**Kick-off: beginner's camera quadcopter**

We need a small radio-controlled quadcopter with propeller guards and a clip-on camera. It is for beginners who want to film in the living room and, on calm dry days, in the garden. They will fly into walls and land hard. It sells at the cheap end of the market, so part cost and assembly time matter a great deal. Plan for 300,000 a year. The handset is a separate project.

Targets:

- Flying mass 120 g, camera included. The camera is the only payload, at 8 g.
- Six minutes of hover on a charge, drawing no more than 18 W.
- It runs on the battery pack that our chargers already take: 3.7 V, 500 mAh, 43 x 25 x 9 mm, 15 g, with a lead and a two-pin plug at 2 mm pitch. The owner changes it without tools.
- Ready to fly, it fits within 360 x 360 mm and 120 mm high.
- If it meets a flat wall from any side at walking pace, 1.5 m/s, the guards touch and the blades don't.
- It survives a hard landing on one foot, taken as 6 N upward, five times the target weight.
- The camera records 1280 x 720 video to a microSD card, comes off without tools, and stays at least 20 mm above the floor when the craft stands.
- The pilot can tell nose from tail, in a dim room too.
- A propeller held fast at full throttle must not burn out a motor or the electronics.
- Storage in a damp room must not make the propellers run stiff.
- Owners replace propellers, guards and landing gear with a small screwdriver, without opening the body.

Processes and suppliers are open. Tell me early if any of these targets pull against each other.

The designer's answer:

**Six minutes from a small cell**

The pack holds 0.5 Ah, so six minutes allows 5 A for everything. At 120 g each rotor must lift 0.29 N. My tally of the pieces comes to an estimated 138 g, though, so I size the drives for that: 0.34 N a rotor.

Large, slow propellers need the least power. With 135 mm ones the disc is 0.0143 m², the air moves at √(0.34 / (2 × 1.2 × 0.0143)) = 3.1 m/s, and the ideal power is 1.05 W. I estimate 3.7 mN m at 4,950 rpm for a real blade, which is 1.9 W at the shaft.

The cheapest layout would put small propellers straight on the motors. For the same lift, power rises as the diameter falls. At 60 mm each shaft needs 1.9 × 135/60 = 4.3 W, or 17 W for four before any motor loss, so the 18 W limit is gone.

Driving the large propeller directly fails too. An 8.5 x 20 mm coreless motor that runs 46,000 rpm at 3.7 V gives 0.77 mN m an ampere. It would need 4.8 A, and it is rated for 2.2 A.

So I gear it 6 to 1, with 9 and 54 teeth of module 0.3. After gear losses that gives about 4.1 mN m an ampere. Hover takes 0.9 A plus 0.2 A of running loss, 1.1 A a motor. At full throttle I estimate 6,200 rpm and 1.6 A, and lift goes with speed squared: (6,200/4,950)² = 1.57 times the weight.

The rotors stand 116 mm out on the diagonals, 164 mm from their neighbours, which leaves 29 mm between blade tips. Like hands of rotation lie on each diagonal, so the torques cancel and the craft steers by speed differences alone.

**Keeping tiny teeth in mesh**

The gear centres are 9.48 mm apart. The contact ratio is 1.34 there and falls to 1.14 if they spread by 0.1 mm. Seating the motor in one shell and the rotor shaft in another would put two fits and a joint into that 0.1 mm. Instead, one moulding holds both the motor's sleeve and the shaft's tube, and two screws fix it to the lower shell. Nylon grows by some 0.7% in damp air, 0.07 mm over these centres, so the holder is acetal, and so is the wheel. The pinion is nylon, with a 0.95 mm bore pressed on the 1 mm motor shaft.

The rotor shaft is stainless 420, headed, hardened and ground to 1.97 mm, and runs in two bought sintered bushes of 2.0 mm bore. Two flats at its top drive the propeller, and a cross screw holds it. Lift runs from the cross screw down the shaft to its head, into the wheel's hub and up against the lower bush. The rotor has 0.3 mm of end play each way.

**The body**

A circuit board cut as an X could be the frame. At 1 mm thick, with 17 mm arms and a 72 mm middle, it weighs about 20 g and would nearly settle the mass. But it fills less than a third of its 193 mm square of panel, leaves the gears open to hair and carpet fibres, and still needs a battery bay. I choose two ABS shells that meet at a level seam, with 16 screws from below. At this volume injection moulding gives the bosses, vents and bay without further work.

The shells are 0.9 mm thick. The upper one fills from the middle of its crown, 130 mm from the pod's tip, which is 145 wall thicknesses. That is why I can't thin my way to 120 g. The shells are an estimated 42 g, and saving 18 g there would take 0.51 mm walls and a flow of 250 thicknesses.

**Walls and floors**

Each guard is a polypropylene arc over the outward quarter of its rotor, on three spokes. A full ring would add 2.3 g each, 9 g in all, mostly between rotors where no flat wall reaches. The rims stand out to 159.4 mm from the middle of the craft and the blades to 149.4 mm, so a wall meets the guard with 10 mm in hand.

The rim lies lower than the blades, by some 4 mm at the least. A wall can still reach the tips if the craft leans toward it by more than about 50 degrees, and a finger or twig can come in over the rim. That saves mass but can cut someone, so the rim must reach from below the blades' lower edges to above their tops.

Lifting the rim isn't enough. On the same spokes, one 10 mm higher and 5 mm further out gives way at an estimated 0.3 N/mm, against 1.6 N/mm now, and a wall would fold it into the blades. The spokes must be much deeper, above all where they rise, and stay clear of the tips when they bend. Their depth, the guard's give, the pull on its screw and the added mass have to be worked out together. Even then fingers can reach in from above, from below and between the guards, so the blades must be tested on a dummy finger.

The legs are polypropylene channels on pads near the waist, each with two pegs and one screw. The 6 N acts 31.5 mm outside the pad's edge and the screw sits 13.4 mm inside it, so the screw is pulled with 6 × 31.5/13.4 = 14 N. Over about 2 mm of full thread round a 1.1 mm pilot that is 2 MPa in the ABS, which bears some 20 MPa in shear.

**Cell, camera and leads**

The cell slides in from behind, under a carrier plate that holds the main board. A hinged door closes the bay with a sprung latch, and a plate on the door keeps the cell from sliding back. The supply socket lies in a channel on the carrier with a loop of slack lead, so it can be drawn out of the door for plugging.

The camera slides on rails under the belly, held by a tongue with a button. A key on the belly stops it going on backwards. Its three-wire lead plugs in beside the bay. The recorder module is bought.

Each arm carries one pair of wires for the motor and one for the lights, both ending in keyed plugs on top of the main board. The motor plugs are rated 2 A and see 1.6 A, or about 1.8 A with a full cell. A blocked motor would draw about 6 A. The controller reads a shunt for each pair of motors and cuts a pair that draws half as much again as expected for 0.2 s, which is 4.8 A at full throttle. The switch, lights and camera sit behind a 0.5 A resettable fuse.

**Assembly and service**

The lower shell takes these from above: switch board, carrier, main board, lenses and light boards. The four drives, built and meshed on the bench, follow, and then the plugs. The upper shell, with its motor covers and light pipes already pressed in, closes the body. Propellers, cell, door, guards, legs and camera follow from outside. The legs hide four shell screws and the propellers bar the upper shell's way, so both come off first if the body must be opened. Propellers, guards and legs each come off with one screw.

**Against the brief**

- Mass 120 g: missed. I estimate 138 g, mostly because of the shells. As their walls can't be thinner, they need less surface, down to 42 − 18 = 24 g less what the higher, stiffer guards and the stronger plugs add, with their stiffness worked out anew. This target pulls against the wall's, which needs heavier guards.
- Camera 8 g: to be tested. The module and card take 2.85 g, which leaves 5.15 g for the case, ring, screws and lead. The mouldings may well take more, so their mass must be worked out and the case made smaller if need be.
- 18 W: to be tested. Four motors and 0.3 A for the rest make 4.7 A, or 17.4 W.
- Six minutes: missed on paper, and to be tested. 0.5 Ah / 4.7 A is 6.4 minutes from full to empty, and a 10% reserve leaves 5.7. At 120 g the craft draws 4 × (0.9 × 120/138 + 0.2) + 0.3 = 4.2 A, which leaves 6.4.
- The given pack: missed at its plug. The pack fits, and changes without tools, but its plug is a weak spot, since 4.7 A in hover and 6.7 A at full throttle exceed the catalogue rating of such plugs. Pack and craft need a pair rated well above 6.7 A, as a full cell draws more, and your chargers an adapter. That changes your pack, so it needs your word, and the socket's channel must then be drawn to suit. The pair's heating must be measured.
- Size: met, 319 x 319 x 108 mm within 360 x 360 x 120 mm.
- Wall: missed on paper, and to be tested. With the craft level, the guards touch 10 mm before the blades from every side. But at 1.5 m/s the craft carries ½ × 0.138 × 1.5² = 0.155 J, and over those 10 mm the spokes of one guard take up only ½ × 1.6 × 10² = 80 N mm, or 0.08 J. The rim's help isn't counted. To take it all, a guard needs 2 × 155/10² = 3.1 N/mm. A wall square ahead meets two guards near the ends of their rims, where one spoke does most of the work, so that case must be worked out too.
- Landing: the screw holds on paper. The leg and shell are to be drop tested.
- Video: met by the module's rating, 1280 x 720 to a microSD card. The camera comes off by hand and stands 23 mm above the floor, where you ask for 20: met.
- Nose and tail: to be tested. The lights are orange in front and green behind. The arms hide the lenses beneath them from above, so on each arm a pipe in the same colour brings light from the back of the light board to the top. The motor cover beside it stands 4.4 mm higher at 33 mm away, and 4.4/33 is a slope of 8 degrees, so from any steeper view the body doesn't hide the pipe. Its tip must be matt to spread the light, which isn't in the model yet, and its brightness must be tried.
- Blocked propeller: to be tested.
- Damp storage: to be tested.
- Owner's repairs: met, with one screw each, reached from outside.
- Cost and assembly time: not shown. Parts, moulds and the driving of 50 screws must be costed for 300,000 a year before release.

The model that follows still has the low, soft guards, the heavy shells and the weak plug. Don't sell it before all three are put right and the open tests are passed.

design.py (build123d, millimetres) builds the pieces and their assembly, and ends with product, the parts list, where each made piece names the folder of its shop programs. Its other words: bodies: what moves as one, the first standing still; joins: how the copies of a body hold; joints: a tree, each at 0 in the pose drawn; after: joints that move first; holds_by: the pair that keeps a setting, or hand, or load; stops: copies that meet at the end of a range; couples: gears, screws, belts and cables; cables: drawn only; order: each copy with the way it comes from, and how far; show: about six seconds of the product at work; comes_out: pulls right out; limbs: a latch, tab or flap that bends as part of its piece; yearly: how many are made in a year; spec: the ratings, loads, sizes and flows of such a product; drives: what moves each axis; tools: tool points with their payload; balances: it walks, flies, swims or balances. Part 1 of 3:

FILE: design.py
"""Camera quadcopter: an X-shaped body of two moulded shells, four geared rotors, guards, legs and a clip-on camera."""
import functools
import math

from build123d import *


# The nose points to -y. Along an arm, x runs outward and y across; a pod's pieces are centred on its rotor. Heights are above the floor.
WALL = 0.9  # of the shells and the camera case
SMALL_WALL, THIN_WALL = 1.0, 0.8  # of the small mouldings in ABS, and of those in PP and acetal
RIB, RIB_DRAFT = 0.5, 0.55  # of ribs behind a face that shows, so that it doesn't sink
DRAFT = 2.0  # of the shells at their seam
PIN_DRAFT = 0.75  # of bosses, ribs and cored holes
PINCH = 0.04  # a side, where plastic grips plastic
LEAD = 0.3  # chamfer that leads a peg, bush or shaft into its hole
SEAM = 79.5
LIP_W, LIP_H, LIP_PLAY = 0.4, 0.8, 0.07  # the half lap of the shells
ROTOR_R = 116.0
ARMS = {"front right": -135, "front left": -45, "rear left": 45, "rear right": 135}
SPIN = {"front right": 1, "front left": -1, "rear left": 1, "rear right": -1}  # 1: anticlockwise from above; like hands lie on each diagonal, so that the torques cancel
BLADE_ANGLE = {"front right": 127, "front left": 47, "rear left": 124, "rear right": 52}

# Half an arm from the waist to the rotor: x on the spine, x and y on the seam, top and its fullness, bottom and its fullness
ARM_ROWS = [
    (0, 25.6, 25.6, 98.7, 0.8, 59.5, 0.72),
    (20, 36, 18.4, 97.8, 0.74, 60.2, 0.67),
    (43, 48, 15, 95.3, 0.66, 62.4, 0.6),
    (64, 66, 11.7, 92.3, 0.64, 66.2, 0.59),
    (84, 85, 9, 89.8, 0.68, 70.3, 0.66),
    (95, 95, 8.4, 88.9, 0.72, 71.7, 0.75),
    (105, 104, 10.9, 88.5, 0.76, 72, 0.82),
    (ROTOR_R, ROTOR_R, 14.5, 88.5, 0.8, 72, 0.85),
]
VENT_R, VENT_PITCH, VENT_W, VENT_IN, VENT_SILL, VENT_SLANT = 54.7, 3.1, 1.5, 10.5, 82.8, 15
POD_VENT, POD_VENT_L, POD_VENT_SLANT = (107.0, 9.8, 83.4), 7.2, 19  # middle of its inner edge on its sill
CROWN_R, CROWN_BEAD = 22.0, 0.15
CROWN_KITE = [(0, -2.5), (3, -7), (0, -15), (-3, -7)]

# Self-tapping screws and their bosses
SCREW_D, SCREW_HEAD, PILOT, CLEAR, COUNTERBORE = 1.4, 2.7, 1.1, 1.6, 3.1
SHORT_SCREW, SHELL_SCREW, LONG_SCREW = 4.0, 5.0, 6.0
SPIGOT_D, BOSS_D = 3.1, 5.0
SHELL_SPIGOT_D, SOCKET_D, SOCKET_L, SHELL_BOSS_D = 2.9, 3.2, 1.5, 4.8
BOSS_FLOOR = 1.0
ROOT_BOSS, NECK_BOSS, TIP_BOSS = (43.7, 0), (89, 4.9), (129.5, 0)
# x, y, the height where the shells meet, and the one to which the upper boss is cored
SHELL_BOSSES = [(*ROOT_BOSS, 86.0, 94.3), (*NECK_BOSS, SEAM - SOCKET_L, 87.1), (NECK_BOSS[0], -NECK_BOSS[1], SEAM - SOCKET_L, 87.1), (*TIP_BOSS, 76.3, SEAM + 0.5)]
TIP_BOSS_FOOT = 69.0

# Battery bay: height, half width, front at the middle and at the corners, rear at the middle and at the corners
BELLY = 55.0
BAY_ROWS = [(BELLY, 18.3, 32.4, 33.8, 29.8, 31.3), (62, 23.7, 33.3, 37.5, 31.6, 36.5), (76, 24.2, 35, 44, 35, 44)]
BAY_CORNER = 3.0
LEDGE_X, LEDGE_FRONT, LEDGE_REAR, LEDGE_CORNER = 28.0, -22.0, 20.0, 6.0
CELL_L, CELL_W, CELL_T, CELL_Y, CELL_Z = 43.0, 25.0, 9.0, 4.0, 57.2
CELL_PLAY, CELL_DRAW = 0.5, 60

# Battery door
DOOR_W, DOOR_FRONT, DOOR_TOP, DOOR_GAP, DOOR_WALL = 30.2, 25.0, 74.8, 0.2, 1.1
HINGE_Y, KNUCKLE_D, KNUCKLE_W, LUG_X = 27.0, 3.7, 4.4, 18.4
LUG_WINDOW = (16.6, 17.6)
DOOR_OPEN = 156.5  # it swings round until it lies against the camera's tail
LATCH_W, LATCH_NOTCH, LATCH_TAB_W, LATCH_BARB, LATCH_TAB, LATCH_BITE, LATCH_PRESS = 9.0, 10.6, 5.4, 34.4, 37.2, 1.3, 7.5
LATCH_Y, LATCH_Z, LATCH_BEND, LATCH_T = 23.5, 71.3, 3.2, 1.8  # the bend of its spring, which lets go at 4 N
STOP_W, STOP_Y, STOP_Z = 13.2, CELL_Y + CELL_L / 2 + 0.2, (CELL_Z + 0.4, CELL_Z + CELL_T - 0.4)  # the plate that keeps the cell in

# Camera rails and their latch tongue
RAIL_IN, RAIL_POST, RAIL_OUT, RAIL_FRONT, RAIL_REAR, RAIL_LIP = 8.0, 9.6, 11.3, -19.0, 6.3, 53.5
TONGUE_W, TONGUE_ROOT, TONGUE_BUTTON, TONGUE_SLIT, TONGUE_T = 8.0, -12.5, -26.0, 0.8, 1.35  # it lets go at 4 N
CATCH_Y, CATCH_W, CATCH_H = -21.0, 5.0, 0.8
KEY_Y, KEY_H, RAIL_RAMP = (-11.5, -8.5), 1.1, 0.5  # the key stops a camera that is put on the wrong way round

# Legs: height, x of the outer edge, depth of the flute there
PAD_R, PAD_L, PAD_W, PAD_Z = 43.7, 20.0, 9.5, 60.0
LEG_PEGS, LEG_PEG_D, LEG_PEG_L, LEG_SCREW_R = (37.1, 50.3), 3.0, 4.0, 40.3
LEG_ROWS = [(60, 54.5, 0), (54, 60.3, 0), (48, 65.4, 0.35), (42, 70, 0.4), (36, 74, 0.4), (30, 77.3, 0.4), (24, 80.2, 0.4), (18, 82.8, 0.4), (12, 85, 0.35), (6, 86.9, 0), (0, 88.6, 0)]
LEG_THROAT = [(34.3, 60), (36.8, 55.5), (41.5, 52.3), (49, 49.2), (57.5, 44.2), (66, 35), (73.5, 23.5), (78.3, 12), (80.2, 0)]
LEG_TOP_W, LEG_TAPER, LEG_PLATE, LEG_WALL = 7.8, 0.042, 2.0, 0.85
FOOT_R, FOOT_W, FOOT_H = 85.2, 11.6, 4.0
HEEL_GAP = 0.4  # between the top corners of a leg and the flank of the battery bay

# Lights
LENS_R, LENS_Z, LENS_TILT, LENS_L, LENS_W, LENS_DEPTH, LENS_WALL, LENS_FLANGE = 71.2, 71.0, 11.5, 29.6, 10.8, 5.3, 0.8, 0.7
LIGHT_L, LIGHT_W, LIGHT_T, LED_PITCH = 30.0, 5.0, 0.8, 9.6
LIGHT_PADS = [(-10.5, 1.2), (-10.5, -1.2)]
PIPE_X, PIPE_D, PIPE_FOOT, PIPE_SEAT, PIPE_TOP = 65.5, 3.0, 73.0, 88.0, 93.4  # brings light from the back of the light board to the top of the arm

# Rotor drive
MODULE, PINION_TEETH, GEAR_TEETH, SHIFT = 0.3, 9, 54, 0.3
GEAR_ADDENDUM, BACKLASH = 1.1, 0.06  # the wheel has the long teeth and takes all the thinning, so that the pinion keeps its tips
MESH = MODULE * (PINION_TEETH + GEAR_TEETH) / 2 + 0.03  # contact ratio 1.34, and 1.14 with the centres 0.1 wider
MOTOR_D, MOTOR_L, MOTOR_SHAFT_D, MOTOR_SHAFT_L, MOTOR_Z = 8.5, 20.0, 1.0, 5.0, 73.5
PINION_L, PINION_BORE, PINION_FLOOR = 4.2, 0.95, 0.6
PINION_Z = MOTOR_Z - MOTOR_SHAFT_L - PINION_FLOOR
GEAR_Z, GEAR_HUB_D, GEAR_HUB_L, GEAR_FACE, GEAR_LIFT, GEAR_BORE = 68.4, 4.4, 3.9, 2.2, 1.0, 2.0
SHAFT_D, SHAFT_L, SHAFT_HEAD_D, SHAFT_HEAD_H, KNURL_D = 1.97, 32.6, 3.2, 0.7, 2.05
TENON_L, TENON_T, SHAFT_CROSS_D = 3.0, 1.2, 1.2
SHOULDER_Z = GEAR_Z + SHAFT_L - TENON_L
BUSH_BORE, BUSH_D, BUSH_L, BUSH_FLANGE_D, BUSH_FLANGE, BUSH_CHAMFER = 2.0, 3.0, 2.0, 4.0, 0.5, 0.2
TUBE_D, TUBE_HOLE, TUBE_FOOT, TUBE_TOP, END_PLAY = 4.6, 5.1, 73.1, 91.1, 0.3  # the rotor has that play each way
HOLDER_TOP, MOTOR_GRIP, PILOT_L, PILOT_ARC = MOTOR_Z + MOTOR_L / 2, 2.8, 1.2, 118
EAR, EAR_Z, EAR_W, EAR_BOSS_D = (-7.6, 9.9), 78.3, 4.2, 2.8  # the holder is screwed to the lower shell by two ears

# Gear cover and motor cover
COVER_R, COVER_TAIL_R, COVER_TAIL_X, COVER_Z, COVER_SEAT, COVER_FLANGE = 10.8, 5.3, -11.5, 66.5, 75.0, 0.7
COVER_LEAN = math.degrees(math.asin((COVER_R - COVER_TAIL_R) / -COVER_TAIL_X))  # of its flanks
COVER_TAB_X, COVER_TAB_W, COVER_TAB_Z, COVER_HOLE = -19.0, 4.7, 69.0, 3.8
POD_SLOTS = [(-12.5, 8.1, 4.4, 1.8, 28), (-2.5, 12.3, 5.0, 1.1, 12)]  # x, y, length, width, angle
CAP_ROWS = [(88, -11.2, 7.6, 6.3), (91.3, -10.6, 6.7, 5.8), (94.6, -10.3, 6.2, 5.5), (97.8, -10.1, 5.9, 5.3)]  # height, centre, half length, half width
CAP_SLOT_X, CAP_SLOT_W, CAP_SLOT_Z, CAP_FLANGE, CAP_SEAT = -12.4, 2.3, (89.2, 96.2), 0.6, 86.0
CAP_FOOT, HOLDER_SEAT = CAP_SEAT - SMALL_WALL, COVER_SEAT + THIN_WALL

# Propeller
HUB_Z, HUB_H, HUB_D, HUB_WELL_D, HUB_WELL = 92.0, 15.0, 5.0, 3.3, 6.0
CROSS_Z, CROSS_SEAT, CROSS_D, CROSS_L, CROSS_HEAD, CROSS_PILOT = SHOULDER_Z + 1.4, 2.0, 1.0, 4.5, 1.9, 0.8
# A blade's sections: radius, leading edge, trailing edge, thickness
BLADE_ROWS = [
    (0, 5.1, -5.1, 1.3), (3, 6.5, -5.1, 1.3), (6, 7.3, -5.9, 1.3), (10, 7.25, -7.95, 1.25), (13.5, 7.15, -9.8, 1.25), (17, 7.05, -10.7, 1.2), (22, 6.9, -10.3, 1.15),
    (30, 6.7, -9.5, 1.1), (42, 6.4, -8.25, 1), (54, 6.05, -7, 0.95), (61, 5.85, -6.25, 0.9), (64.5, 5.75, -5.85, 0.9), (66.3, 5.25, -5.25, 0.85), (67.1, 4.3, -4.3, 0.7), (67.4, 3.2, -3.2, 0.4),
]
BLADE_SLOPE, BLADE_CAMBER = 0.33, 0.028
BLADE_NOSE, BLADE_TAIL = (0.6, 0.8), (1.0, 0.75)  # length and thickness of its round nose and its wedge of a tail, which starts at the least wall that fills

# Guard: its spokes' distance from the rotor and height
GUARD_SEAT, GUARD_RING_R, GUARD_RING_W, GUARD_RING_H, GUARD_TOP = 85.0, 10.3, 2.0, 3.0, 89.4
GUARD_PEG, GUARD_PEG_D, GUARD_PEG_L, GUARD_POST_D = (3.0, 8.9), 2.0, 2.8, 3.6
GUARD_R, GUARD_Z, GUARD_ARC, GUARD_SPOKE_ANGLE = 76.2, 98.5, 44, 36
SPOKE_LINE = [(9.4, 87.2), (20, 87.2), (35, 87.3), (50, 87.6), (58, 88.8), (66, 93), (74.3, 98.2), (GUARD_R, GUARD_Z)]
GUARD_SCREW_SEAT = 87.0

# Power switch
SLIDE_SWITCH_L = 8.5  # body length along the travel
SLIDE_SWITCH_W = 3.7  # body width
SLIDE_SWITCH_H = 3.5  # body height, along the lever
SLIDE_SWITCH_TURN = 0  # 0: lever up from the board, 90: lever level with the board
SLIDE_SWITCH_MID = 1.75  # height of the body's middle above the board
SLIDE_SWITCH_LEVER = 2  # how far the lever stands out
SLIDE_SWITCH_LEVER_X = 2  # lever size along the travel
SLIDE_SWITCH_LEVER_Y = 1.5  # lever size across
SLIDE_SWITCH_TRAVEL = 2  # travel from one position to the next
SLIDE_SWITCH_WAYS = 2  # positions
SLIDE_SWITCH_PINS = [[-2.5, 0], [0, 0], [2.5, 0]]  # pins' places on the board, x and y
SLIDE_SWITCH_PEGS = []  # x of the frame's solder legs, if it has them
SLIDE_SWITCH_PIN = 0.6  # pin width

# Boards and what carries them
BOARD_W, BOARD_T, BOARD_Z, BOARD_HOLE, BOARD_CORNER, WIRE_HOLE = 36.0, 0.8, 77.0, 12.3, 3.0, 0.8
BOARD_TOP = BOARD_Z + BOARD_T
BOARD_SCREWS = [(x * BOARD_HOLE, y * BOARD_HOLE) for x in (-1, 1) for y in (-1, 1)]
# Keyed board sockets: pitch, body beyond the end pins, depth, height, the pins' row off its middle, their holes, how far the plug stands out
PH = (2.0, 1.95, 4.5, 6.0, 0.55, 0.75, 2.0)  # JST PH, 2 A
PICO = (1.25, 1.5, 3.2, 4.2, -0.45, 0.5, 1.5)  # Molex PicoBlade, 1 A
MOTOR_SOCKET, LAMP_SOCKET, LINK_SOCKET = (6.6, 15.35), (16.0, 7.6), (16.0, 0)
SUPPLY_PADS, SUPPLY_HOLE = [(-16.1, 1.6), (-16.1, -1.6)], 1.2
AERIAL_PAD = (16.0, -11.6)
CARRIER_Z, CARRIER_EAR = 67.0, (15.0, 19.6)
CARRIER_TOP = CARRIER_Z + SMALL_WALL
CARRIER_SCREWS = [(CARRIER_EAR[0], -CARRIER_EAR[1]), (-CARRIER_EAR[0], CARRIER_EAR[1])]
CARRIER_PINS = [CARRIER_EAR, (-CARRIER_EAR[0], -CARRIER_EAR[1])]
PLUG_X, PLUG_Y, PLUG_W, PLUG_H, PLUG_L, SUPPLY_WIRE = -8.9, 24.5, 6.4, 4.2, 10.5, 1.4
CHANNEL_END, CHANNEL_SLIT, CHANNEL_FLARE, FORK_X, LEAD_Z = 20.0, 3.6, 0.4, -7.0, CARRIER_TOP + 1.9  # the supply socket's channel, and the fork that grips its lead
SWITCH_X, SWITCH_Y, CAMERA_SOCKET_Y, CAMERA_SOCKET_H = 21.5, 2.8, -9.4, 6.2
SWITCH_BOARD_Z, SWITCH_BOARD_W, SWITCH_BOARD_Y = 61.0, 9.0, (-18.0, 15.0)
SWITCH_SCREWS = [(SWITCH_X, -15.2), (SWITCH_X, 12.2)]
SWITCH_PINS, SWITCH_HOLE, SOCKET_HOLE = [(SWITCH_X, SWITCH_Y + along) for along, _ in SLIDE_SWITCH_PINS], 0.9, 0.5
SOCKET_PINS = [(SWITCH_X, CAMERA_SOCKET_Y + y) for y in (-1.25, 0, 1.25)]
SWITCH_LINK_PADS = [(SWITCH_X + x, -4.0) for x in (-3, -1, 1, 3)]
KNOB_L, KNOB_W, KNOB_Z, SLIDER_W, SLIDER_BACK = 7.6, 4.0, 53.9, 5.8, 57.2

# Camera: y, half width, depth below and height above its split
CAMERA_Z = 33.0
CAMERA_ROWS = [(-21.5, 12.6, 9.4, 9.6), (-6, 13, 8.6, 11.4), (9.5, 12.7, 7.2, 11.8), (25, 11.3, 5.2, 10.4)]
CAMERA_FULLNESS, NOSE_L, NOSE_GROOVE = 0.62, 4.5, 0.25
BLISTER_STEPS = [(0.35, 21.2, 18.5), (0.7, 20.0, 14.8)]  # height, width, rear end
NOSE_SCREWS = [(x, CAMERA_Z + 4) for x in (-8.8, 8.8)]
CASE_SCREWS, CASE_SCREW_SEAT = [(0, -11), (0, 1.5)], 41.0
CASE_JOINT, CASE_LUGS, CASE_LUG_H = CASE_SCREW_SEAT - BOSS_FLOOR, (-17.5, 5, 20), 1.2  # where the bosses meet; the lugs that line up the rims
CAMERA_VENTS = [(x, y) for x in (-6.2, 6.2) for y in (-5.8, -10.1, -14.4)]
RING_D, RING_FRONT, RING_FLANGE, BARREL_D = 12.4, -28.8, NOSE_L - SMALL_WALL - 0.05, 7.0
SHOE_T, PYLON_L = 1.2, 25.0
MODULE_W, MODULE_Y, MODULE_Z, MODULE_T = 17.0, (-15.5, 23.0), CAMERA_Z - 2.2, 0.8
CARD_W, CARD_L, CARD_T, CARD_RIDGE, CARD_Y, CARD_PUSH = 11.0, 15.0, 0.7, 1.0, 11.0, 1.0  # microSD; pushed flush with the tail, it springs out
CAMERA_LEAD_Y, CAMERA_WIRE = -6.0, 0.7

UP = (Align.CENTER, Align.CENTER, Align.MIN)
DOWN = (Align.CENTER, Align.CENTER, Align.MAX)


# ---------------------------------------------------------------- shapes that many pieces use

def tan(degrees):
    return math.tan(math.radians(degrees))


def polar(r, degrees):
    return r * math.cos(math.radians(degrees)), r * math.sin(math.radians(degrees))


def block(x0, x1, y0, y1, z0, z1):
    return Solid.make_box(abs(x1 - x0), abs(y1 - y0), abs(z1 - z0), Plane((min(x0, x1), min(y0, y1), min(z0, z1))))


def pin(x, y, d, tip, root, draft=PIN_DRAFT):
    """A boss, or the core pin of a hole: d across at the height tip, widening to the height root."""
    plane = Plane((x, y, tip), z_dir=(0, 0, root - tip))
    length = abs(root - tip)
    return Solid.make_cone(d / 2, d / 2 + length * tan(draft), length, plane) if draft else Solid.make_cylinder(d / 2, length, plane)


def peg(x, y, d, tip, root, draft=PIN_DRAFT):
    """A pin with a lead-in at its tip."""
    body = pin(x, y, d, tip, root, draft)
    return body.chamfer(LEAD, None, body.edges().filter_by_position(Axis.Z, tip - 0.01, tip + 0.01))


def mouth(x, y, d, face, depth):
    """The lead-in of a hole d across, which runs from the height face toward the height depth."""
    return Solid.make_cone(d / 2 + LEAD, d / 2 - 0.1, LEAD + 0.1, Plane((x, y, face), z_dir=(0, 0, depth - face)))


def pilot(x, y, tip, face):
    """The cored hole in which a screw cuts its thread."""
    return Solid.make_cone(PILOT / 2 - 0.05, PILOT / 2 + 0.01, abs(face - tip), Plane((x, y, tip), z_dir=(0, 0, face - tip)))


def rod(start, end, d):
    way = Vector(end) - Vector(start)
    return Solid.make_cylinder(d / 2, way.length, Plane(start, z_dir=way))


def rib(x0, x1, y0, y1, tip, root, draft=PIN_DRAFT):
    """A rectangle at the height tip that widens to the height root."""
    grow = abs(root - tip) * tan(draft)
    centre = ((x0 + x1) / 2, (y0 + y1) / 2)
    return Solid.make_loft([Wire.make_rect(abs(x1 - x0) + 2 * g, abs(y1 - y0) + 2 * g, Plane((*centre, z))) for g, z in ((0, tip), (grow, root))], ruled=True)


def drafted(outline, grow, tip, root, draft=PIN_DRAFT):
    """The sketch outline(grow) at the height tip, widening to the height root."""
    ends = ((grow, tip), (grow + abs(root - tip) * tan(draft), root))
    return Solid.make_loft([Pos(Z=z) * outline(g).face().outer_wire() for g, z in ends], ruled=True)


def oblong(length, width, x=0.0, y=0.0, angle=0):
    def outline(grow):
        with BuildSketch() as sketch:
            with Locations((x, y)):
                SlotOverall(length + 2 * grow, width + 2 * grow, rotation=angle)
        return sketch.sketch
    return outline


def at_pod(shapes):
    return [Pos(X=ROTOR_R) * shape for shape in shapes]


def on_arms(shapes):
    return [Rot(Z=angle) * shape for angle in ARMS.values() for shape in shapes]


def both_sides(shapes, plane=Plane.XZ):
    return [*shapes, *(shape.mirror(plane) for shape in shapes)]


def quarter(edge, crown, fullness, fall=0.0):
    """Control points of a rounded section that leaves its edge with draft and lies flat at its crown."""
    out, rise = Vector(edge.X - crown.X, edge.Y - crown.Y), (crown.Z - edge.Z) * fullness
    return [edge, edge + Vector(0, 0, rise) - out.normalized() * abs(rise) * tan(DRAFT), crown + (out + Vector(0, 0, out.X * fall)) * fullness, crown]


def tangents(points, steps):
    """Tangents of a line along an arm that never overshoots: square to the waist at its start, along the arm at its end."""
    rates = [(b - a) / step for a, b, step in zip(points, points[1:], steps)]
    between = [Vector(*(2 * p * q / (p + q) if p * q > 0 else 0 for p, q in zip(a, b))) for a, b in zip(rates, rates[1:])]
    return [Vector(1, -1).normalized() * math.hypot(rates[0].X, rates[0].Y), *between, Vector(rates[-1].X, 0)]


@functools.cache
def hull(side, inset=0.0):
    """The X-shaped body above (side 1) or below (side -1) the seam, inset from its outside."""
    seam = [Vector(row[1], row[2], SEAM) for row in ARM_ROWS]
    steps = [(b - a).length for a, b in zip(seam, seam[1:])]
    heights = [row[3:5] if side > 0 else row[5:7] for row in ARM_ROWS]
    spine = [Vector(row[0], 0, z - side * inset) for row, (z, _) in zip(ARM_ROWS, heights)]
    sections = [
        quarter(edge - Vector(-along.Y, along.X).normalized() * inset, crown, fullness, fall.Z / fall.X)
        for edge, along, crown, fall, (_, fullness) in zip(seam, tangents(seam, steps), spine, tangents(spine, steps), heights)
    ]
    lines = list(zip(*sections))
    ways = [tangents(line, steps) for line in lines]
    ways[-1][0] = Vector(0.3, 0)  # the spines of the four arms cross level
    flank = [Face.make_bezier_surface([[p[i], p[i] + w[i] * step / 3, p[i + 1] - w[i + 1] * step / 3, p[i + 1]] for p, w in zip(lines, ways)]) for i, step in enumerate(steps)]
    pod = Face.revolve(Edge.make_bezier(*sections[-1]), 180, Axis((ROTOR_R, 0, 0), (0, 0, -1)))
    skin = on_arms([*both_sides(flank), pod])
    rim = Wire([edge for face in skin for edge in face.edges() if abs((edge @ 0.5).Z - SEAM) < 1e-6])
    return Solid(Shell([*skin, Face(rim)]))


def seam_lap(rebate):
    """The lip on the inner half of the lower shell's wall, or the rebate that takes it in the upper shell's; it stops short of the bosses at the pods' tips."""
    plan = lambda inset: hull(1 if rebate else -1, inset).faces().filter_by(Plane.XY)[0]
    with BuildPart() as lap:
        extrude(plan(WALL - LIP_W - rebate * LIP_PLAY), LIP_H + rebate * 0.1, dir=(0, 0, 1))
        if not rebate:
            extrude(plan(WALL), LIP_H, dir=(0, 0, 1), mode=Mode.SUBTRACT)
        add(on_arms([pin(*TIP_BOSS, BOSS_D + (0.2 if rebate else 1), SEAM - 1, SEAM + 2, 0)]), mode=Mode.SUBTRACT)
    return lap.solids()


# ---------------------------------------------------------------- upper shell

def cap_outline(grow, row=CAP_ROWS[0]):
    with BuildSketch() as sketch:
        with Locations((row[1], 0)):
            Ellipse(row[2] + grow, row[3] + grow)
    return sketch.sketch


def guard_bed(grow):
    """The step round the tip of a pod in which the guard's ring lies."""
    with BuildSketch() as sketch:
        Circle(GUARD_RING_R + 7)
        Circle(GUARD_RING_R - GUARD_RING_W / 2 - 0.15 - grow, mode=Mode.SUBTRACT)
        with Locations((GUARD_PEG[0], 0)):
            Rectangle(40, 40, align=(Align.MAX, Align.CENTER), mode=Mode.SUBTRACT)
        with Locations(*[(GUARD_PEG[0], y * (GUARD_PEG[1] + 4)) for y in (-1, 1)]):
            SlotCenterToCenter(8, GUARD_POST_D + 0.3 + 2 * grow, rotation=90)
    return sketch.sketch


def side_vent(width, corner):
    """Stands on its sill and reaches out through the flank."""
    with BuildPart() as vent:
        add(rib(-width / 2, width / 2, 0, 8, 0, 14))
        fillet(vent.edges(), corner)
    return vent.part.solid()


def upper_windows():
    """What is cut into one arm of the upper shell from above."""
    vents = [Pos(VENT_R + k * VENT_PITCH, VENT_IN - 0.55 * k, VENT_SILL) * Rot(Z=VENT_SLANT) * side_vent(VENT_W, VENT_W / 2 - 0.1) for k in (-1, 0, 1)]
    vents.append(Pos(*POD_VENT) * Rot(Z=POD_VENT_SLANT) * side_vent(POD_VENT_L, 0.3))
    pod = [
        drafted(guard_bed, 0, GUARD_SEAT, 95),
        drafted(cap_outline, -PINCH, CAP_SEAT - 0.3, 95, 0),  # the motor cover is pressed in from below
        pin(0, 0, TUBE_HOLE, CAP_SEAT - 0.3, 95),
        *both_sides([pin(*GUARD_PEG, GUARD_PEG_D, GUARD_SEAT - GUARD_PEG_L - 0.3, GUARD_SEAT + 1)]),
    ]
    pipe = pin(PIPE_X, 0, PIPE_D - 2 * PINCH, PIPE_SEAT - 0.3, 95, 0)
    return [*both_sides(vents), *at_pod(pod), pin(*TIP_BOSS, PILOT, SEAM, GUARD_SEAT + 1, 0), pipe]


def guard_mouths():
    return both_sides([mouth(*GUARD_PEG, GUARD_PEG_D + 0.08, GUARD_SEAT, SEAM)])


def lens_place():
    """The seat of a light lens in its arm."""
    return Pos(LENS_R, 0, LENS_Z) * Rot(Y=-LENS_TILT)


@functools.cache
def make_upper_shell():
    roof = ARM_ROWS[0][3]
    with BuildPart() as hold_down:  # two crossed ribs that bear on the back of the light board
        add([rib(LENS_R - x, LENS_R + x, -y, y, LENS_Z - 1, roof, RIB_DRAFT) for x, y in ((1.2, RIB / 2), (RIB / 2, 1.2))])
        split(bisect_by=Plane(lens_place()).offset(LENS_WALL + LIGHT_T + 0.02))
    with BuildPart() as inside:
        add([peg(x, y, SHELL_SPIGOT_D, z, roof, RIB_DRAFT) for x, y, z, _ in SHELL_BOSSES[:3]])
        add(hold_down.part)
        add(pin(*TIP_BOSS, BOSS_D - 0.4, SEAM, GUARD_SEAT))
        add(pin(PIPE_X, 0, PIPE_D + 2 * WALL, PIPE_SEAT, roof, RIB_DRAFT))
        add(rib(ROOT_BOSS[0] - RIB / 2, ROOT_BOSS[0] + RIB / 2, -18, 18, 90.5, roof, RIB_DRAFT))
        add(both_sides([rib(NECK_BOSS[0] - RIB / 2, NECK_BOSS[0] + RIB / 2, NECK_BOSS[1] + 1, 10, SEAM + LIP_H + 0.5, roof, RIB_DRAFT)]))
        add(at_pod([
            drafted(guard_bed, WALL, GUARD_SEAT - WALL, 91),
            drafted(cap_outline, WALL, CAP_SEAT, roof),
            pin(0, 0, TUBE_HOLE + 2 * WALL, CAP_SEAT, roof),
            *both_sides([pin(*GUARD_PEG, GUARD_PEG_D + 2 * WALL, GUARD_SEAT - GUARD_PEG_L - 0.3 - WALL, GUARD_SEAT)]),
        ]))
    with BuildPart() as fittings:
        add(inside.part.rotate(Axis.Z, 45))
        add(hull(1, WALL / 2) + block(0, 120, 0, 120, 60, SEAM), mode=Mode.INTERSECT)
    with BuildPart() as beads:
        with BuildSketch(Plane.XY.offset(90)):
            Circle(CROWN_R + 0.3)
            Circle(CROWN_R - 0.3, mode=Mode.SUBTRACT)
            with Locations((0, 3)):
                Rectangle(60, 20, mode=Mode.INTERSECT)
            kite = Polygon(*CROWN_KITE[::-1], align=None)
            offset(kite, -0.6, mode=Mode.SUBTRACT)
            Circle(1.7)  # the sprue is trimmed on this pip
        extrude(amount=10)
        add(hull(1, -CROWN_BEAD), mode=Mode.INTERSECT)
    with BuildPart() as shell:
        add(hull(1))
        add([*beads.solids(), *on_arms([pin(*TIP_BOSS, BOSS_D - 0.2, GUARD_SEAT + 0.5, SEAM)])])
        add(hull(1, WALL), mode=Mode.SUBTRACT)
        add(seam_lap(rebate=True), mode=Mode.SUBTRACT)
        add(on_arms([*fittings.part.rotate(Axis.Z, -45).solids(), peg(*TIP_BOSS, SHELL_SPIGOT_D, SHELL_BOSSES[3][2], SEAM + 0.5, RIB_DRAFT)]))
        add(on_arms([pilot(x, y, cored, z) for x, y, z, cored in SHELL_BOSSES]), mode=Mode.SUBTRACT)
        add(on_arms(upper_windows()), mode=Mode.SUBTRACT)
        add(on_arms(at_pod(guard_mouths())), mode=Mode.SUBTRACT)
    return shell.part


# ---------------------------------------------------------------- lower shell and battery door

def bay_plan(z, half, front, front_corner, rear, rear_corner):
    with BuildSketch(Plane.XY.offset(z)) as plan:
        with BuildLine():
            ThreePointArc((-half, -front_corner), (0, -front), (half, -front_corner))
            Line((half, -front_corner), (half, rear_corner))
            ThreePointArc((half, rear_corner), (0, rear), (-half, rear_corner))
            Line((-half, rear_corner), (-half, -front_corner))
        make_face()
        fillet(plan.vertices(), BAY_CORNER)
    return plan.sketch.face().outer_wire()


@functools.cache
def bay(inset=0.0):
    floor, knee, top = BAY_ROWS
    lift = inset / (knee[0] - floor[0])
    rows = [[a + (b - a) * lift for a, b in zip(floor, knee)], knee, top]
    sides = (1.27 * inset, 1.2 * inset, inset)  # the sloping flank needs more across than the upright one
    return Solid.make_loft([bay_plan(row[0] + (inset if row is top else 0), row[1] - side, *(y - 1.1 * inset for y in row[2:])) for row, side in zip(rows, sides)], ruled=True)


def ledge_outline(grow):
    with BuildSketch() as sketch:
        with Locations((LEDGE_X / 2 + 3, (LEDGE_FRONT + LEDGE_REAR) / 2)):
            RectangleRounded(LEDGE_X - 6 + 2 * grow, LEDGE_REAR - LEDGE_FRONT + 2 * grow, LEDGE_CORNER + grow)
    return sketch.sketch


@functools.cache
def belly(inset=0.0):
    """The body below the seam with its battery bay, switch ledge and leg pads, inset from its outside."""
    with BuildPart() as body:
        add(hull(-1, inset))
        add(bay(inset))
        add(drafted(ledge_outline, -inset, BELLY + inset, 71 + inset, DRAFT))
        add(on_arms([drafted(oblong(PAD_L, PAD_W, PAD_R), -inset, PAD_Z + inset, 68 + inset, DRAFT)]))
    return body.part


def cover_outline(grow):
    """A drop round the main gear and the pinion."""
    head, tail = polar(COVER_R + grow, 90 + COVER_LEAN), polar(COVER_TAIL_R + grow, 90 + COVER_LEAN)
    tail = (COVER_TAIL_X + tail[0], tail[1])
    with BuildSketch() as sketch:
        with BuildLine():
            ThreePointArc((head[0], -head[1]), (COVER_R + grow, 0), head)
            Line(head, tail)
            ThreePointArc(tail, (COVER_TAIL_X - COVER_TAIL_R - grow, 0), (tail[0], -tail[1]))
            Line((tail[0], -tail[1]), (head[0], -head[1]))
        make_face()
    return sketch.sketch


def cover_tab(grow, tip, root, draft=PIN_DRAFT):
    return rib(COVER_TAB_X - grow, COVER_TAIL_X, -COVER_TAB_W / 2 - grow, COVER_TAB_W / 2 + grow, tip, root, draft)


def lower_windows():
    """What is cut into the lower shell from below."""
    pod = [
        drafted(cover_outline, 0.1, COVER_SEAT + 0.5, 64),
        cover_tab(0.25, COVER_SEAT + 0.5, 64),
        *both_sides([drafted(oblong(length, width, x, y, angle), 0, 78.5, 70) for x, y, length, width, angle in POD_SLOTS]),
    ]
    arm = [
        *at_pod(pod),
        drafted(oblong(LENS_L + 0.3, LENS_W + 0.2, LENS_R + 0.2), 0, 75, 61),
        *[pin(x, y, COUNTERBORE, z - BOSS_FLOOR, PAD_Z - 1) for x, y, z, _ in SHELL_BOSSES],
        *[pin(x, 0, LEG_PEG_D - 0.1, PAD_Z + LEG_PEG_L + 0.3, PAD_Z - 1) for x in LEG_PEGS],
        pilot(LEG_SCREW_R, 0, PAD_Z + LEG_PEG_L + 0.3, PAD_Z - 1),
    ]
    with BuildPart() as slit:
        with BuildSketch(Plane.XY.offset(BELLY - 1)):
            with Locations((0, TONGUE_BUTTON + 10)):
                SlotCenterToCenter(20, TONGUE_W + 2 * TONGUE_SLIT, rotation=90)
                SlotCenterToCenter(20, TONGUE_W, rotation=90, mode=Mode.SUBTRACT)
            with Locations((0, TONGUE_ROOT)):
                Rectangle(20, 20, align=(Align.CENTER, Align.MIN), mode=Mode.SUBTRACT)
        extrude(amount=1 + TONGUE_T + 0.1)
    return [
        *on_arms(arm),
        slit.part.solid(),
        rib(-DOOR_W / 2 - 0.1, DOOR_W / 2 + 0.1, DOOR_FRONT - 0.1, 45, DOOR_TOP + DOOR_GAP, BELLY - 3),
        drafted(oblong(KNOB_L + SLIDE_SWITCH_TRAVEL + 0.9, KNOB_W + 0.5, SWITCH_X, SWITCH_Y, 90), 0, BELLY + WALL + 0.1, BELLY - 1),
        rib(SWITCH_X - 2.2, SWITCH_X + 2.2, CAMERA_SOCKET_Y - 3.2, CAMERA_SOCKET_Y + 3.2, BELLY + WALL + 0.1, BELLY - 1),
        *both_sides([block(*LUG_WINDOW, HINGE_Y - 0.9, HINGE_Y + 0.9, BELLY - 3, BELLY)], Plane.YZ),
    ]


def rail_windows():
    """The core reaches through the floor here to form the top of the rails' lips, which start with a ramp."""
    top = BELLY + WALL + 0.1
    with BuildPart() as window:
        with BuildSketch(Plane.YZ.offset(RAIL_IN)):
            Polygon((RAIL_FRONT, top), (RAIL_FRONT, RAIL_LIP - RAIL_RAMP), (RAIL_FRONT + 4 * RAIL_RAMP, RAIL_LIP), (RAIL_REAR, RAIL_LIP), (RAIL_REAR, top), align=None)
        extrude(amount=RAIL_POST - RAIL_IN)
    return both_sides(window.solids(), Plane.YZ)


def boss_top(z):
    return max(z + SOCKET_L, SEAM)


def boss_sockets():
    """Where the upper shell's bosses enter the lower shell's, and the holes for their screws."""
    return on_arms([
        pin(x, y, SOCKET_D, z, boss_top(z) + 1, 0).fuse(mouth(x, y, SOCKET_D, boss_top(z), z), pin(x, y, CLEAR, z - BOSS_FLOOR, z, 0))
        for x, y, z, _ in SHELL_BOSSES
    ])


def ear_pilots():
    return on_arms(at_pod(both_sides([pilot(*EAR, EAR_Z - SHORT_SCREW + 0.2, EAR_Z)])))


def hinge_holes():
    seat = (LUG_X, HINGE_Y, BELLY)
    return [rod((DOOR_W / 2, HINGE_Y, BELLY), seat, PILOT), rod(seat, (LUG_X + 8, HINGE_Y, BELLY), COUNTERBORE)]


@functools.cache
def make_lower_shell():
    floor = BELLY + WALL / 2
    side, stop = CELL_W / 2 + CELL_PLAY, CELL_Y - CELL_L / 2 - 0.3
    with BuildPart() as lens_collar:
        add(drafted(oblong(LENS_L + 0.3, LENS_W + 0.2, LENS_R + 0.2), WALL, 75, 61))
        split(bisect_by=Plane(lens_place()), keep=Keep.BOTTOM)
    with BuildPart() as inside:
        add([pin(x, y, SHELL_BOSS_D, boss_top(z), PAD_Z, RIB_DRAFT) for x, y, z, _ in SHELL_BOSSES[:3]])
        add(pin(*TIP_BOSS, BOSS_D, SEAM, PAD_Z))
        add([pin(x, 0, LEG_PEG_D + 2 * WALL, PAD_Z + LEG_PEG_L + 0.3 + WALL, PAD_Z) for x in LEG_PEGS])
        add(pin(LEG_SCREW_R, 0, SPIGOT_D + 0.4, PAD_Z + LEG_PEG_L + 0.3 + WALL, PAD_Z))
        add(rib(LEG_PEGS[1] - 0.5, PAD_R + PAD_L / 2, -3.9, 3.9, PAD_Z + LEG_PEG_L + 0.3 + WALL, PAD_Z))
        add(rib(ROOT_BOSS[0] - RIB / 2, ROOT_BOSS[0] + RIB / 2, -18, 18, 68, PAD_Z, RIB_DRAFT))
        add(both_sides([rib(NECK_BOSS[0] - 1.6, NECK_BOSS[0] + 1.6, NECK_BOSS[1] + 1.8, 10, SEAM - 0.3, 70)]))
        add(lens_collar.part)
        add(at_pod([drafted(cover_outline, 0.1 + WALL, COVER_SEAT, 70), cover_tab(0.25 + WALL, COVER_SEAT, 70), *both_sides([pin(*EAR, EAR_BOSS_D, EAR_Z, 70)])]))
    with BuildPart() as fittings:
        add(inside.part.rotate(Axis.Z, 45))
        add(belly(WALL / 2) + block(20, 45, 20, 45, SEAM, 95), mode=Mode.INTERSECT)
    with BuildPart() as rail:
        with BuildSketch(Plane.XY.offset(RAIL_LIP - WALL)) as plan:
            with Locations((RAIL_IN, RAIL_FRONT - 1)):
                Rectangle(RAIL_OUT - RAIL_IN, RAIL_REAR - RAIL_FRONT + 2, align=Align.MIN)
            fillet(plan.vertices().group_by(Axis.Y)[0].sort_by(Axis.X)[-1], 3)
        extrude(amount=floor - RAIL_LIP + WALL)
        add(block(RAIL_IN - 1, RAIL_POST, RAIL_FRONT - 2, RAIL_FRONT, 50, 60), mode=Mode.SUBTRACT)
    with BuildPart() as catch:
        with BuildSketch(Plane.YZ):
            Polygon((CATCH_Y, floor), (CATCH_Y - 3.2, floor), (CATCH_Y - 3.2, BELLY), (CATCH_Y - 0.5, BELLY - CATCH_H), (CATCH_Y, BELLY - CATCH_H), align=None)
        extrude(amount=CATCH_W / 2, both=True)
        add(Solid.make_cone(3, 1.5, 0.6, Plane((0, TONGUE_BUTTON - 0.6, BELLY), z_dir=(0, 0, -1))))
        add(rib(-CATCH_W / 2, CATCH_W / 2, *KEY_Y, BELLY - KEY_H, BELLY))
        with BuildSketch(Plane.XY.offset(floor)):  # thickens the tongue
            with Locations((0, TONGUE_BUTTON - TONGUE_W / 2 - 0.2)):
                Rectangle(TONGUE_W + 0.4, 23, align=(Align.CENTER, Align.MIN))
            with Locations((0, TONGUE_BUTTON + 15)):
                SlotCenterToCenter(30, TONGUE_W + 0.3, rotation=90, mode=Mode.INTERSECT)
        extrude(amount=TONGUE_T - WALL / 2)
    jamb = rib(8, 11, 32.6, 40, DOOR_TOP - 1.6, DOOR_TOP + DOOR_GAP + WALL)  # the shut door lies against it
    with BuildPart() as shell:
        add(belly())
        add(on_arms([pin(*TIP_BOSS, BOSS_D - 0.1, TIP_BOSS_FOOT, SEAM)]))
        add(belly(WALL), mode=Mode.SUBTRACT)
        add(seam_lap(rebate=False))
        add(on_arms(fittings.part.rotate(Axis.Z, -45).solids()))
        # Rails, guides and braced front stops of the cell, and the posts of the carrier and the switch board
        add([
            *both_sides([
                rib(5.6, 6.4, CELL_Y - CELL_L / 2, DOOR_FRONT - 1.5, CELL_Z, floor),
                rib(side + 0.1, side + 0.9, -CARRIER_EAR[1], CARRIER_EAR[1], 60, floor),
                *[rib(x0, x1, stop - 0.6, stop, 64.5, floor, RIB_DRAFT) for x0, x1 in ((5.2, RAIL_IN - 0.2), (RAIL_POST + 0.2, side))],
                *[rib(x - RIB / 2, x + RIB / 2, stop - 3, stop - 0.3, 63, floor, RIB_DRAFT) for x in (6.5, 11.4)],
            ], Plane.YZ),
            *[pin(x, y, SHELL_SPIGOT_D, CARRIER_Z, floor) for x, y in CARRIER_SCREWS + CARRIER_PINS],
            *[peg(x, y, 1.4, CARRIER_TOP + 0.5, CARRIER_Z, 0) for x, y in CARRIER_PINS],
            *[pin(x, y, SHELL_SPIGOT_D, SWITCH_BOARD_Z, floor) for x, y in SWITCH_SCREWS],
        ])
        lug = rod((DOOR_W / 2, HINGE_Y, BELLY), (LUG_X, HINGE_Y, BELLY), KNUCKLE_D)
        add([*both_sides([rail.part.solid(), lug, *(jamb & belly(WALL / 2)).solids()], Plane.YZ), *catch.solids()])
        add([
            *lower_windows(),
            *rail_windows(),
            *boss_sockets(),
            *[pilot(x, y, CARRIER_Z - SHORT_SCREW - 0.8, CARRIER_Z) for x, y in CARRIER_SCREWS],
            *[pilot(x, y, BELLY + WALL, SWITCH_BOARD_Z) for x, y in SWITCH_SCREWS],
            *ear_pilots(),
        ], mode=Mode.SUBTRACT)
        add(on_arms([mouth(x, 0, LEG_PEG_D, PAD_Z, SEAM) for x in LEG_PEGS]), mode=Mode.SUBTRACT)
        add(both_sides(hinge_holes(), Plane.YZ), mode=Mode.SUBTRACT)
        add(both_sides((jamb & bay(DOOR_WALL + 0.02)).solids(), Plane.YZ))
    return shell.part


def wedge(x0, x1, rear=40):
    """From x0 to x1 at y = rear, narrowing toward the front."""
    less = 20 * tan(PIN_DRAFT)
    with BuildPart() as wedge:
        with BuildSketch(Plane.XY.offset(BELLY - 5)):
            Polygon((x0 + less, rear - 20), (x1 - less, rear - 20), (x1, rear), (x0, rear), align=None)
        extrude(amount=30)
    return wedge.part.solid()


def hairpin(inset):
    """The latch's spring, a U that opens to the rear, inset from its outside."""
    r, length = LATCH_BEND - inset, LATCH_TAB - LATCH_Y
    with BuildPart() as spring:
        with BuildSketch(Plane.YZ):
            with Locations((LATCH_Y, LATCH_Z)):
                Circle(r)
                Polygon((0, -r), (length, -r - length * tan(1)), (length, r + length * tan(1)), (0, r), align=None)
        extrude(amount=LATCH_W, both=True)
    return spring.part.solid()


@functools.cache
def make_battery_door():
    top, crest, low = LATCH_Z + LATCH_BEND, DOOR_TOP + DOOR_GAP + LATCH_BITE, LATCH_Z - LATCH_BEND
    with BuildPart() as latch:
        add(hairpin(0))
        add([hairpin(LATCH_T), block(-10, 10, LATCH_BARB - 1.2, 50, 60, LATCH_Z), *both_sides([block(LATCH_TAB_W / 2, 10, LATCH_BARB, 50, LATCH_Z, 80)], Plane.YZ)], mode=Mode.SUBTRACT)
        with BuildSketch(Plane.YZ):
            Polygon((LATCH_BARB, top - 0.4), (LATCH_BARB, crest), (LATCH_BARB - 0.6, crest), (LATCH_BARB - 5.5, top), (LATCH_BARB - 5.5, top - 0.4), align=None)
        extrude(amount=LATCH_W, both=True)
        add(wedge(-LATCH_W / 2, LATCH_W / 2), mode=Mode.INTERSECT)
    with BuildPart() as knuckle:
        with BuildSketch(Plane.YZ):
            with Locations((HINGE_Y, BELLY)):
                Circle(KNUCKLE_D / 2)
            Polygon((HINGE_Y, BELLY + 0.4), (36, BELLY + 0.4), (36, BELLY + KNUCKLE_D / 2 + 0.2), (HINGE_Y, BELLY + KNUCKLE_D / 2), align=None)
        extrude(amount=DOOR_W / 2)
        add(wedge(DOOR_W / 2 - KNUCKLE_W, DOOR_W), mode=Mode.INTERSECT)
        add(bay(DOOR_WALL / 2) + block(0, 20, 20, HINGE_Y + 2, 50, 60), mode=Mode.INTERSECT)
    with BuildPart() as stop:  # bears on the flat of the cell's end, between its corners and clear of its lead
        with BuildSketch(Plane.XY.offset(STOP_Z[0])):
            Polygon((0, STOP_Y), (STOP_W / 2, STOP_Y), (STOP_W / 2, STOP_Y + DOOR_WALL), (DOOR_WALL / 2 + 0.05, STOP_Y + DOOR_WALL + 0.2), (DOOR_WALL / 2 + 0.05, 40), (0, 40), align=None)
            mirror(about=Plane.YZ)
        extrude(amount=STOP_Z[1] - STOP_Z[0])
        add(bay(DOOR_WALL / 2), mode=Mode.INTERSECT)
    sill = lambda y, z: Plane((0, y, z), z_dir=(0, -tan(PIN_DRAFT), 1))
    with BuildPart() as door:
        add(bay().split(sill(HINGE_Y, BELLY)))
        add([bay(DOOR_WALL).split(sill(DOOR_FRONT - 1, BELLY + DOOR_WALL)), block(-30, 30, -50, DOOR_FRONT, 50, 80), block(-30, 30, 0, 50, DOOR_TOP, 80)], mode=Mode.SUBTRACT)
        add(block(-LATCH_NOTCH / 2, LATCH_NOTCH / 2, LATCH_Y, 45, low + LATCH_T - 0.3, DOOR_TOP + 2), mode=Mode.SUBTRACT)
        add([latch.part.solid(), stop.part.solid(), *both_sides(knuckle.solids(), Plane.YZ)])
        add(wedge(-DOOR_W / 2, DOOR_W / 2), mode=Mode.INTERSECT)
        add(both_sides([door_hole()], Plane.YZ), mode=Mode.SUBTRACT)
    return door.part


def door_hole():
    return rod((LUG_X - LONG_SCREW - 0.6, HINGE_Y, BELLY), (LUG_X, HINGE_Y, BELLY), CLEAR)


def channel_sides():
    """The room for the supply socket under the channel's two lips, which the core forms through the floor; both flare at the mouth."""
    half, top, front, knee = PLUG_W / 2 - PINCH, CARRIER_TOP + PLUG_H - PINCH, PLUG_Y - PLUG_L, CHANNEL_END - 3 * CHANNEL_FLARE
    sections = []
    for y, flare in ((front, 0), (knee, 0), (CHANNEL_END, CHANNEL_FLARE)):
        corners = [(CHANNEL_SLIT / 2, CARRIER_Z), (half + flare + 0.06, CARRIER_Z), (half + flare, top + flare), (CHANNEL_SLIT / 2, top + flare)]
        sections.append(Wire.make_polygon([(x, y, z) for x, z in corners]))
    return [Pos(X=PLUG_X) * side for side in both_sides([Solid.make_loft(sections, ruled=True)], Plane.YZ)]

@functools.cache
def make_board_carrier():
    """Roofs the cell, carries the main board, and holds the supply socket and its lead clear of both."""
    half, front = PLUG_W / 2 + SMALL_WALL + 0.15, PLUG_Y - PLUG_L - SMALL_WALL - 0.1
    with BuildPart() as carrier:
        with BuildSketch(Plane.XY.offset(CARRIER_Z)):
            RectangleRounded(2 * BOARD_HOLE + 3.6, 2 * CARRIER_EAR[1], 2)
            with Locations(*CARRIER_SCREWS, *CARRIER_PINS):
                Circle(2.3)
                Circle(CLEAR / 2, mode=Mode.SUBTRACT)
            with Locations((0, -20.5), (3.5, 19.5)):
                RectangleRounded(14, 15, 2, mode=Mode.SUBTRACT)
            with Locations((PLUG_X, front)):
                Rectangle(2 * half, CHANNEL_END - front, align=(Align.CENTER, Align.MIN))
        extrude(amount=SMALL_WALL)
        add(rib(PLUG_X - half, PLUG_X + half, front, CHANNEL_END - 0.1, CARRIER_TOP + PLUG_H + SMALL_WALL + 0.1, CARRIER_TOP))
        add(rib(FORK_X - 0.6, FORK_X + 0.6, -2.8, 2.8, LEAD_Z + SUPPLY_WIRE, CARRIER_TOP))
        add([pin(x, y, SHELL_SPIGOT_D, BOARD_Z, CARRIER_TOP, 1) for x, y in BOARD_SCREWS])
        add([
            *channel_sides(),
            block(PLUG_X - CHANNEL_SLIT / 2, PLUG_X + CHANNEL_SLIT / 2, front - 1, PLUG_Y, CARRIER_TOP, BOARD_Z),
            block(FORK_X - 1, FORK_X + 1, PINCH - SUPPLY_WIRE, SUPPLY_WIRE - PINCH, CARRIER_TOP + 1, BOARD_Z),
            *[pilot(x, y, BOARD_Z - SHORT_SCREW, BOARD_Z) for x, y in BOARD_SCREWS],
        ], mode=Mode.SUBTRACT)
    return carrier.part


@functools.cache
def make_switch_slider():
    inside = SLIDER_BACK - SMALL_WALL
    with BuildPart() as slider:
        with BuildSketch(Plane.XY.offset(inside)):
            RectangleRounded(SLIDER_W, KNOB_L + 4.6, 1)
        extrude(amount=SMALL_WALL)
        add(drafted(oblong(KNOB_L, KNOB_W, angle=90), -0.05, KNOB_Z, inside))
        add([block(-1.5, 1.5, y - 0.25, y + 0.25, KNOB_Z - 0.2, KNOB_Z) for y in (-2.2, -1.1, 0, 1.1, 2.2)])  # grip
        with Locations((0, 0, BELLY)):  # takes the switch's lever
            Box(SLIDE_SWITCH_LEVER_Y - 2 * PINCH, SLIDE_SWITCH_LEVER_X - 2 * PINCH, SLIDER_BACK - BELLY, align=UP, mode=Mode.SUBTRACT)
        chamfer(slider.faces().sort_by(Axis.Z)[-1].inner_wires()[0].edges(), LEAD)
    return slider.part


# ---------------------------------------------------------------- pods

def cover_flange():
    """The rim of the gear cover and the plate of the holder, notched for the pod's three bosses."""
    with BuildSketch() as sketch:
        add(cover_outline(COVER_FLANGE))
        with Locations((COVER_TAB_X - COVER_FLANGE, 0)):
            Rectangle(6, COVER_TAB_W + 2 * COVER_FLANGE, align=(Align.MIN, Align.CENTER))
        with Locations((TIP_BOSS[0] - ROTOR_R, 0)):
            Circle(BOSS_D / 2 + 0.2, mode=Mode.SUBTRACT)
        with Locations(EAR, (EAR[0], -EAR[1])):
            Circle(EAR_BOSS_D / 2 + 0.25, mode=Mode.SUBTRACT)
    return sketch.sketch


@functools.cache
def make_gear_cover():
    """Pressed on the holder's pilot; the collar on its floor keeps the spindle in until the propeller is on."""
    taper = 3.0
    shrink = (COVER_SEAT - COVER_Z) * tan(taper)
    with BuildPart() as room:
        add(drafted(cover_outline, -shrink - THIN_WALL + 0.04, COVER_Z + THIN_WALL, COVER_SEAT - 0.6, taper))
        fillet(room.edges().group_by(Axis.Z)[0], 0.5)
        extrude(Pos(Z=COVER_SEAT - 0.6) * cover_outline(-THIN_WALL), 2)
    with BuildPart() as cover:
        add(drafted(cover_outline, -shrink, COVER_Z, COVER_SEAT, taper))
        fillet(cover.edges().group_by(Axis.Z)[0], 1.3)
        add(cover_tab(0, COVER_TAB_Z, COVER_SEAT))
        extrude(Pos(Z=COVER_SEAT) * cover_flange(), THIN_WALL)
        add([room.part.solid(), cover_tab(-THIN_WALL, COVER_TAB_Z + THIN_WALL, HOLDER_SEAT)], mode=Mode.SUBTRACT)
        add(pin(0, 0, COVER_HOLE + 2 * THIN_WALL, GEAR_Z - END_PLAY, COVER_Z + THIN_WALL, 0))
        with BuildSketch() as vent:
            with BuildLine():
                ThreePointArc(polar(5, 0), polar(5.2, 40), polar(7.6, 74))
                ThreePointArc(polar(7.6, 74), polar(7.3, 42), polar(5.5, 0))
                Line(polar(5.5, 0), polar(5, 0))
            make_face()
        with BuildSketch(Plane.XY.offset(COVER_Z)) as vents:
            Circle(COVER_HOLE / 2)
            with PolarLocations(0, 3, -20):
                add(vent.sketch)
        extrude(vents.sketch, GEAR_Z - COVER_Z, mode=Mode.SUBTRACT)
    return cover.part


def cap_body(inset):
    rows = [(row[0] - (inset if row is CAP_ROWS[-1] else 0), row) for row in CAP_ROWS]
    with BuildPart() as body:
        loft([Pos(Z=z) * cap_outline(-inset, row) for z, row in rows])
        fillet(body.edges().group_by(Axis.Z)[-1], 1.1 - inset * 0.8)
        extrude(Pos(Z=CAP_FOOT) * cap_outline(-inset), CAP_ROWS[0][0] - CAP_FOOT)
    return body.part


def cap_slot(reach=5):
    with BuildPart() as slot:
        with BuildSketch(Plane.XZ.offset(3)):
            with Locations((CAP_SLOT_X, sum(CAP_SLOT_Z) / 2)):
                RectangleRounded(CAP_SLOT_W, CAP_SLOT_Z[1] - CAP_SLOT_Z[0], 0.6)
        extrude(amount=reach)
    return slot.part.solid()


@functools.cache
def make_motor_cover():
    """Pressed into the upper shell from below, up to its flange."""
    rim = MOTOR_D / 2 - MESH
    keeper = rib(rim - 1.2, 0, -SMALL_WALL / 2, SMALL_WALL / 2, MOTOR_Z + MOTOR_L + 0.3, CAP_ROWS[-1][0])  # keeps the motor in its sleeve in a crash
    with BuildPart() as cover:
        add(cap_body(0))
        extrude(Pos(Z=CAP_FOOT) * cap_outline(CAP_FLANGE), SMALL_WALL)
        add(cap_body(SMALL_WALL), mode=Mode.SUBTRACT)
        add(keeper & cap_body(SMALL_WALL / 2))
        add(both_sides([cap_slot()]), mode=Mode.SUBTRACT)
    return cover.part


def ear_place():
    """Over an ear's screw, with x square to the gear cover's flank."""
    return Pos(*EAR) * Rot(Z=90 + COVER_LEAN)


def under_ears():
    """The core rises through the plate here."""
    return both_sides([ear_place() * block(-EAR_BOSS_D / 2 - 0.25, 3, -EAR_W / 2 - 0.3, EAR_W / 2 + 0.3, COVER_SEAT, EAR_Z)])


@functools.cache
def make_motor_holder():
    """Sets the mesh: the motor's sleeve and the rotor shaft's tube on one plate, in acetal, which doesn't swell."""
    seat, ring = HOLDER_SEAT, COVER_R - 2 * THIN_WALL
    sleeve, riser = MOTOR_D + 2 * THIN_WALL, -EAR_BOSS_D / 2 - 0.25 - THIN_WALL
    crush_ribs = [Pos(X=-MESH) * Rot(Z=a) * block(2, MOTOR_D, -0.4, 0.4, MOTOR_Z, HOLDER_TOP - 0.6) for a in (60, 180, 300)]
    with BuildPart() as ear:
        with BuildSketch(Plane.XY.offset(seat)) as plan:
            with Locations((riser, 0)):
                Rectangle(SCREW_HEAD / 2 - riser, EAR_W, align=(Align.MIN, Align.CENTER))
            fillet(plan.vertices().group_by(Axis.X)[-1], 1.8)
            Circle(CLEAR / 2, mode=Mode.SUBTRACT)
        extrude(amount=EAR_Z + THIN_WALL - seat)
    with BuildPart() as pilot_ring:  # pressed into the gear cover
        with BuildSketch(Plane.XZ):
            wall = ring + THIN_WALL + PINCH
            Polygon((ring, seat), (ring, seat - PILOT_L), (wall - LEAD, seat - PILOT_L), (wall, seat - PILOT_L + LEAD), (wall, seat), align=None)
        revolve(axis=Axis.Z, revolution_arc=2 * PILOT_ARC)
    with BuildPart() as holder:
        with BuildSketch(Plane.XY.offset(seat)):
            add(cover_flange())
            Circle(ring, mode=Mode.SUBTRACT)
            Rectangle(2 * ring + 1, 1.4)
            with Locations((-MESH - 4, 0)):
                Rectangle(20, 20, align=(Align.MAX, Align.CENTER), mode=Mode.SUBTRACT)
        extrude(amount=THIN_WALL)
        add([pilot_ring.part.solid().rotate(Axis.Z, -PILOT_ARC), *both_sides([ear_place() * ear.part.solid()])])
        add([pin(-MESH, 0, sleeve, HOLDER_TOP, seat), pin(-MESH, 0, sleeve, MOTOR_Z - THIN_WALL, seat)])
        add([peg(0, 0, TUBE_D, TUBE_TOP, seat), pin(0, 0, TUBE_D, TUBE_FOOT, seat)])
        add(rib(-MESH, 0, -THIN_WALL / 2, THIN_WALL / 2, HOLDER_TOP, seat))
        with BuildSketch(Plane.YZ) as gusset:
            Polygon((-ring - 1, seat), (ring + 1, seat), (ring + 1, seat + THIN_WALL), (2, seat + 4.5), (-2, seat + 4.5), (-ring - 1, seat + THIN_WALL), align=None)
        extrude(gusset.sketch, THIN_WALL / 2, both=True)
        add(both_sides([block(EAR[0] - 0.5, EAR[0] - 0.5 + THIN_WALL, 3, EAR[1] - 2.2, seat, EAR_Z + THIN_WALL)]))
        add([
            *under_ears(),
            pin(-MESH, 0, MOTOR_D - 2 * PINCH, MOTOR_Z, HOLDER_TOP, 0) + pin(-MESH, 0, MOTOR_D, MOTOR_Z + MOTOR_GRIP, HOLDER_TOP).cut(*crush_ribs),
            pin(-MESH, 0, 6, MOTOR_Z - 1, MOTOR_Z, 0),
            pin(0, 0, 2.6, seat, TUBE_TOP, 0.55),
            pin(0, 0, 2.6, seat, TUBE_FOOT, 0.55),
            pin(0, 0, BUSH_D - 2 * PINCH, TUBE_FOOT, TUBE_FOOT + BUSH_L + 0.2, 0),
            pin(0, 0, BUSH_D - 2 * PINCH, TUBE_TOP - BUSH_L - 0.2, TUBE_TOP, 0),
        ], mode=Mode.SUBTRACT)
        add([mouth(-MESH, 0, MOTOR_D + 0.1, HOLDER_TOP, seat), *[mouth(0, 0, BUSH_D - 2 * PINCH, end, seat) for end in (TUBE_FOOT, TUBE_TOP)]], mode=Mode.SUBTRACT)
    return holder.part


def toothed(teeth, shift, addendum=1.0, thinned=0.0):
    """An involute spur outline of 20 degrees with a tooth on +x."""
    pitch = MODULE * teeth / 2
    base, root, tip = pitch * math.cos(math.radians(20)), pitch - MODULE * (1.25 - shift), pitch + MODULE * (addendum + shift)
    involute = lambda r: math.degrees(math.sqrt((r / base) ** 2 - 1) - math.acos(base / r))
    half = lambda r: math.degrees((MODULE * (math.pi / 2 + 2 * shift * tan(20)) - thinned) / 2 / pitch) + involute(pitch) - involute(max(r, base))
    flank = (root, (root + tip) / 2, tip)
    with BuildSketch() as sketch:
        with BuildLine():
            for k in range(teeth):
                at, gap = 360 * k / teeth, 180 / teeth
                ThreePointArc(*[polar(r, at - half(r)) for r in flank])
                ThreePointArc(polar(tip, at - half(tip)), polar(tip, at), polar(tip, at + half(tip)))
                ThreePointArc(*[polar(r, at + half(r)) for r in flank[::-1]])
                ThreePointArc(polar(root, at + half(root)), polar(root, at + gap), polar(root, at + 2 * gap - half(root)))
        make_face()
    return sketch.sketch
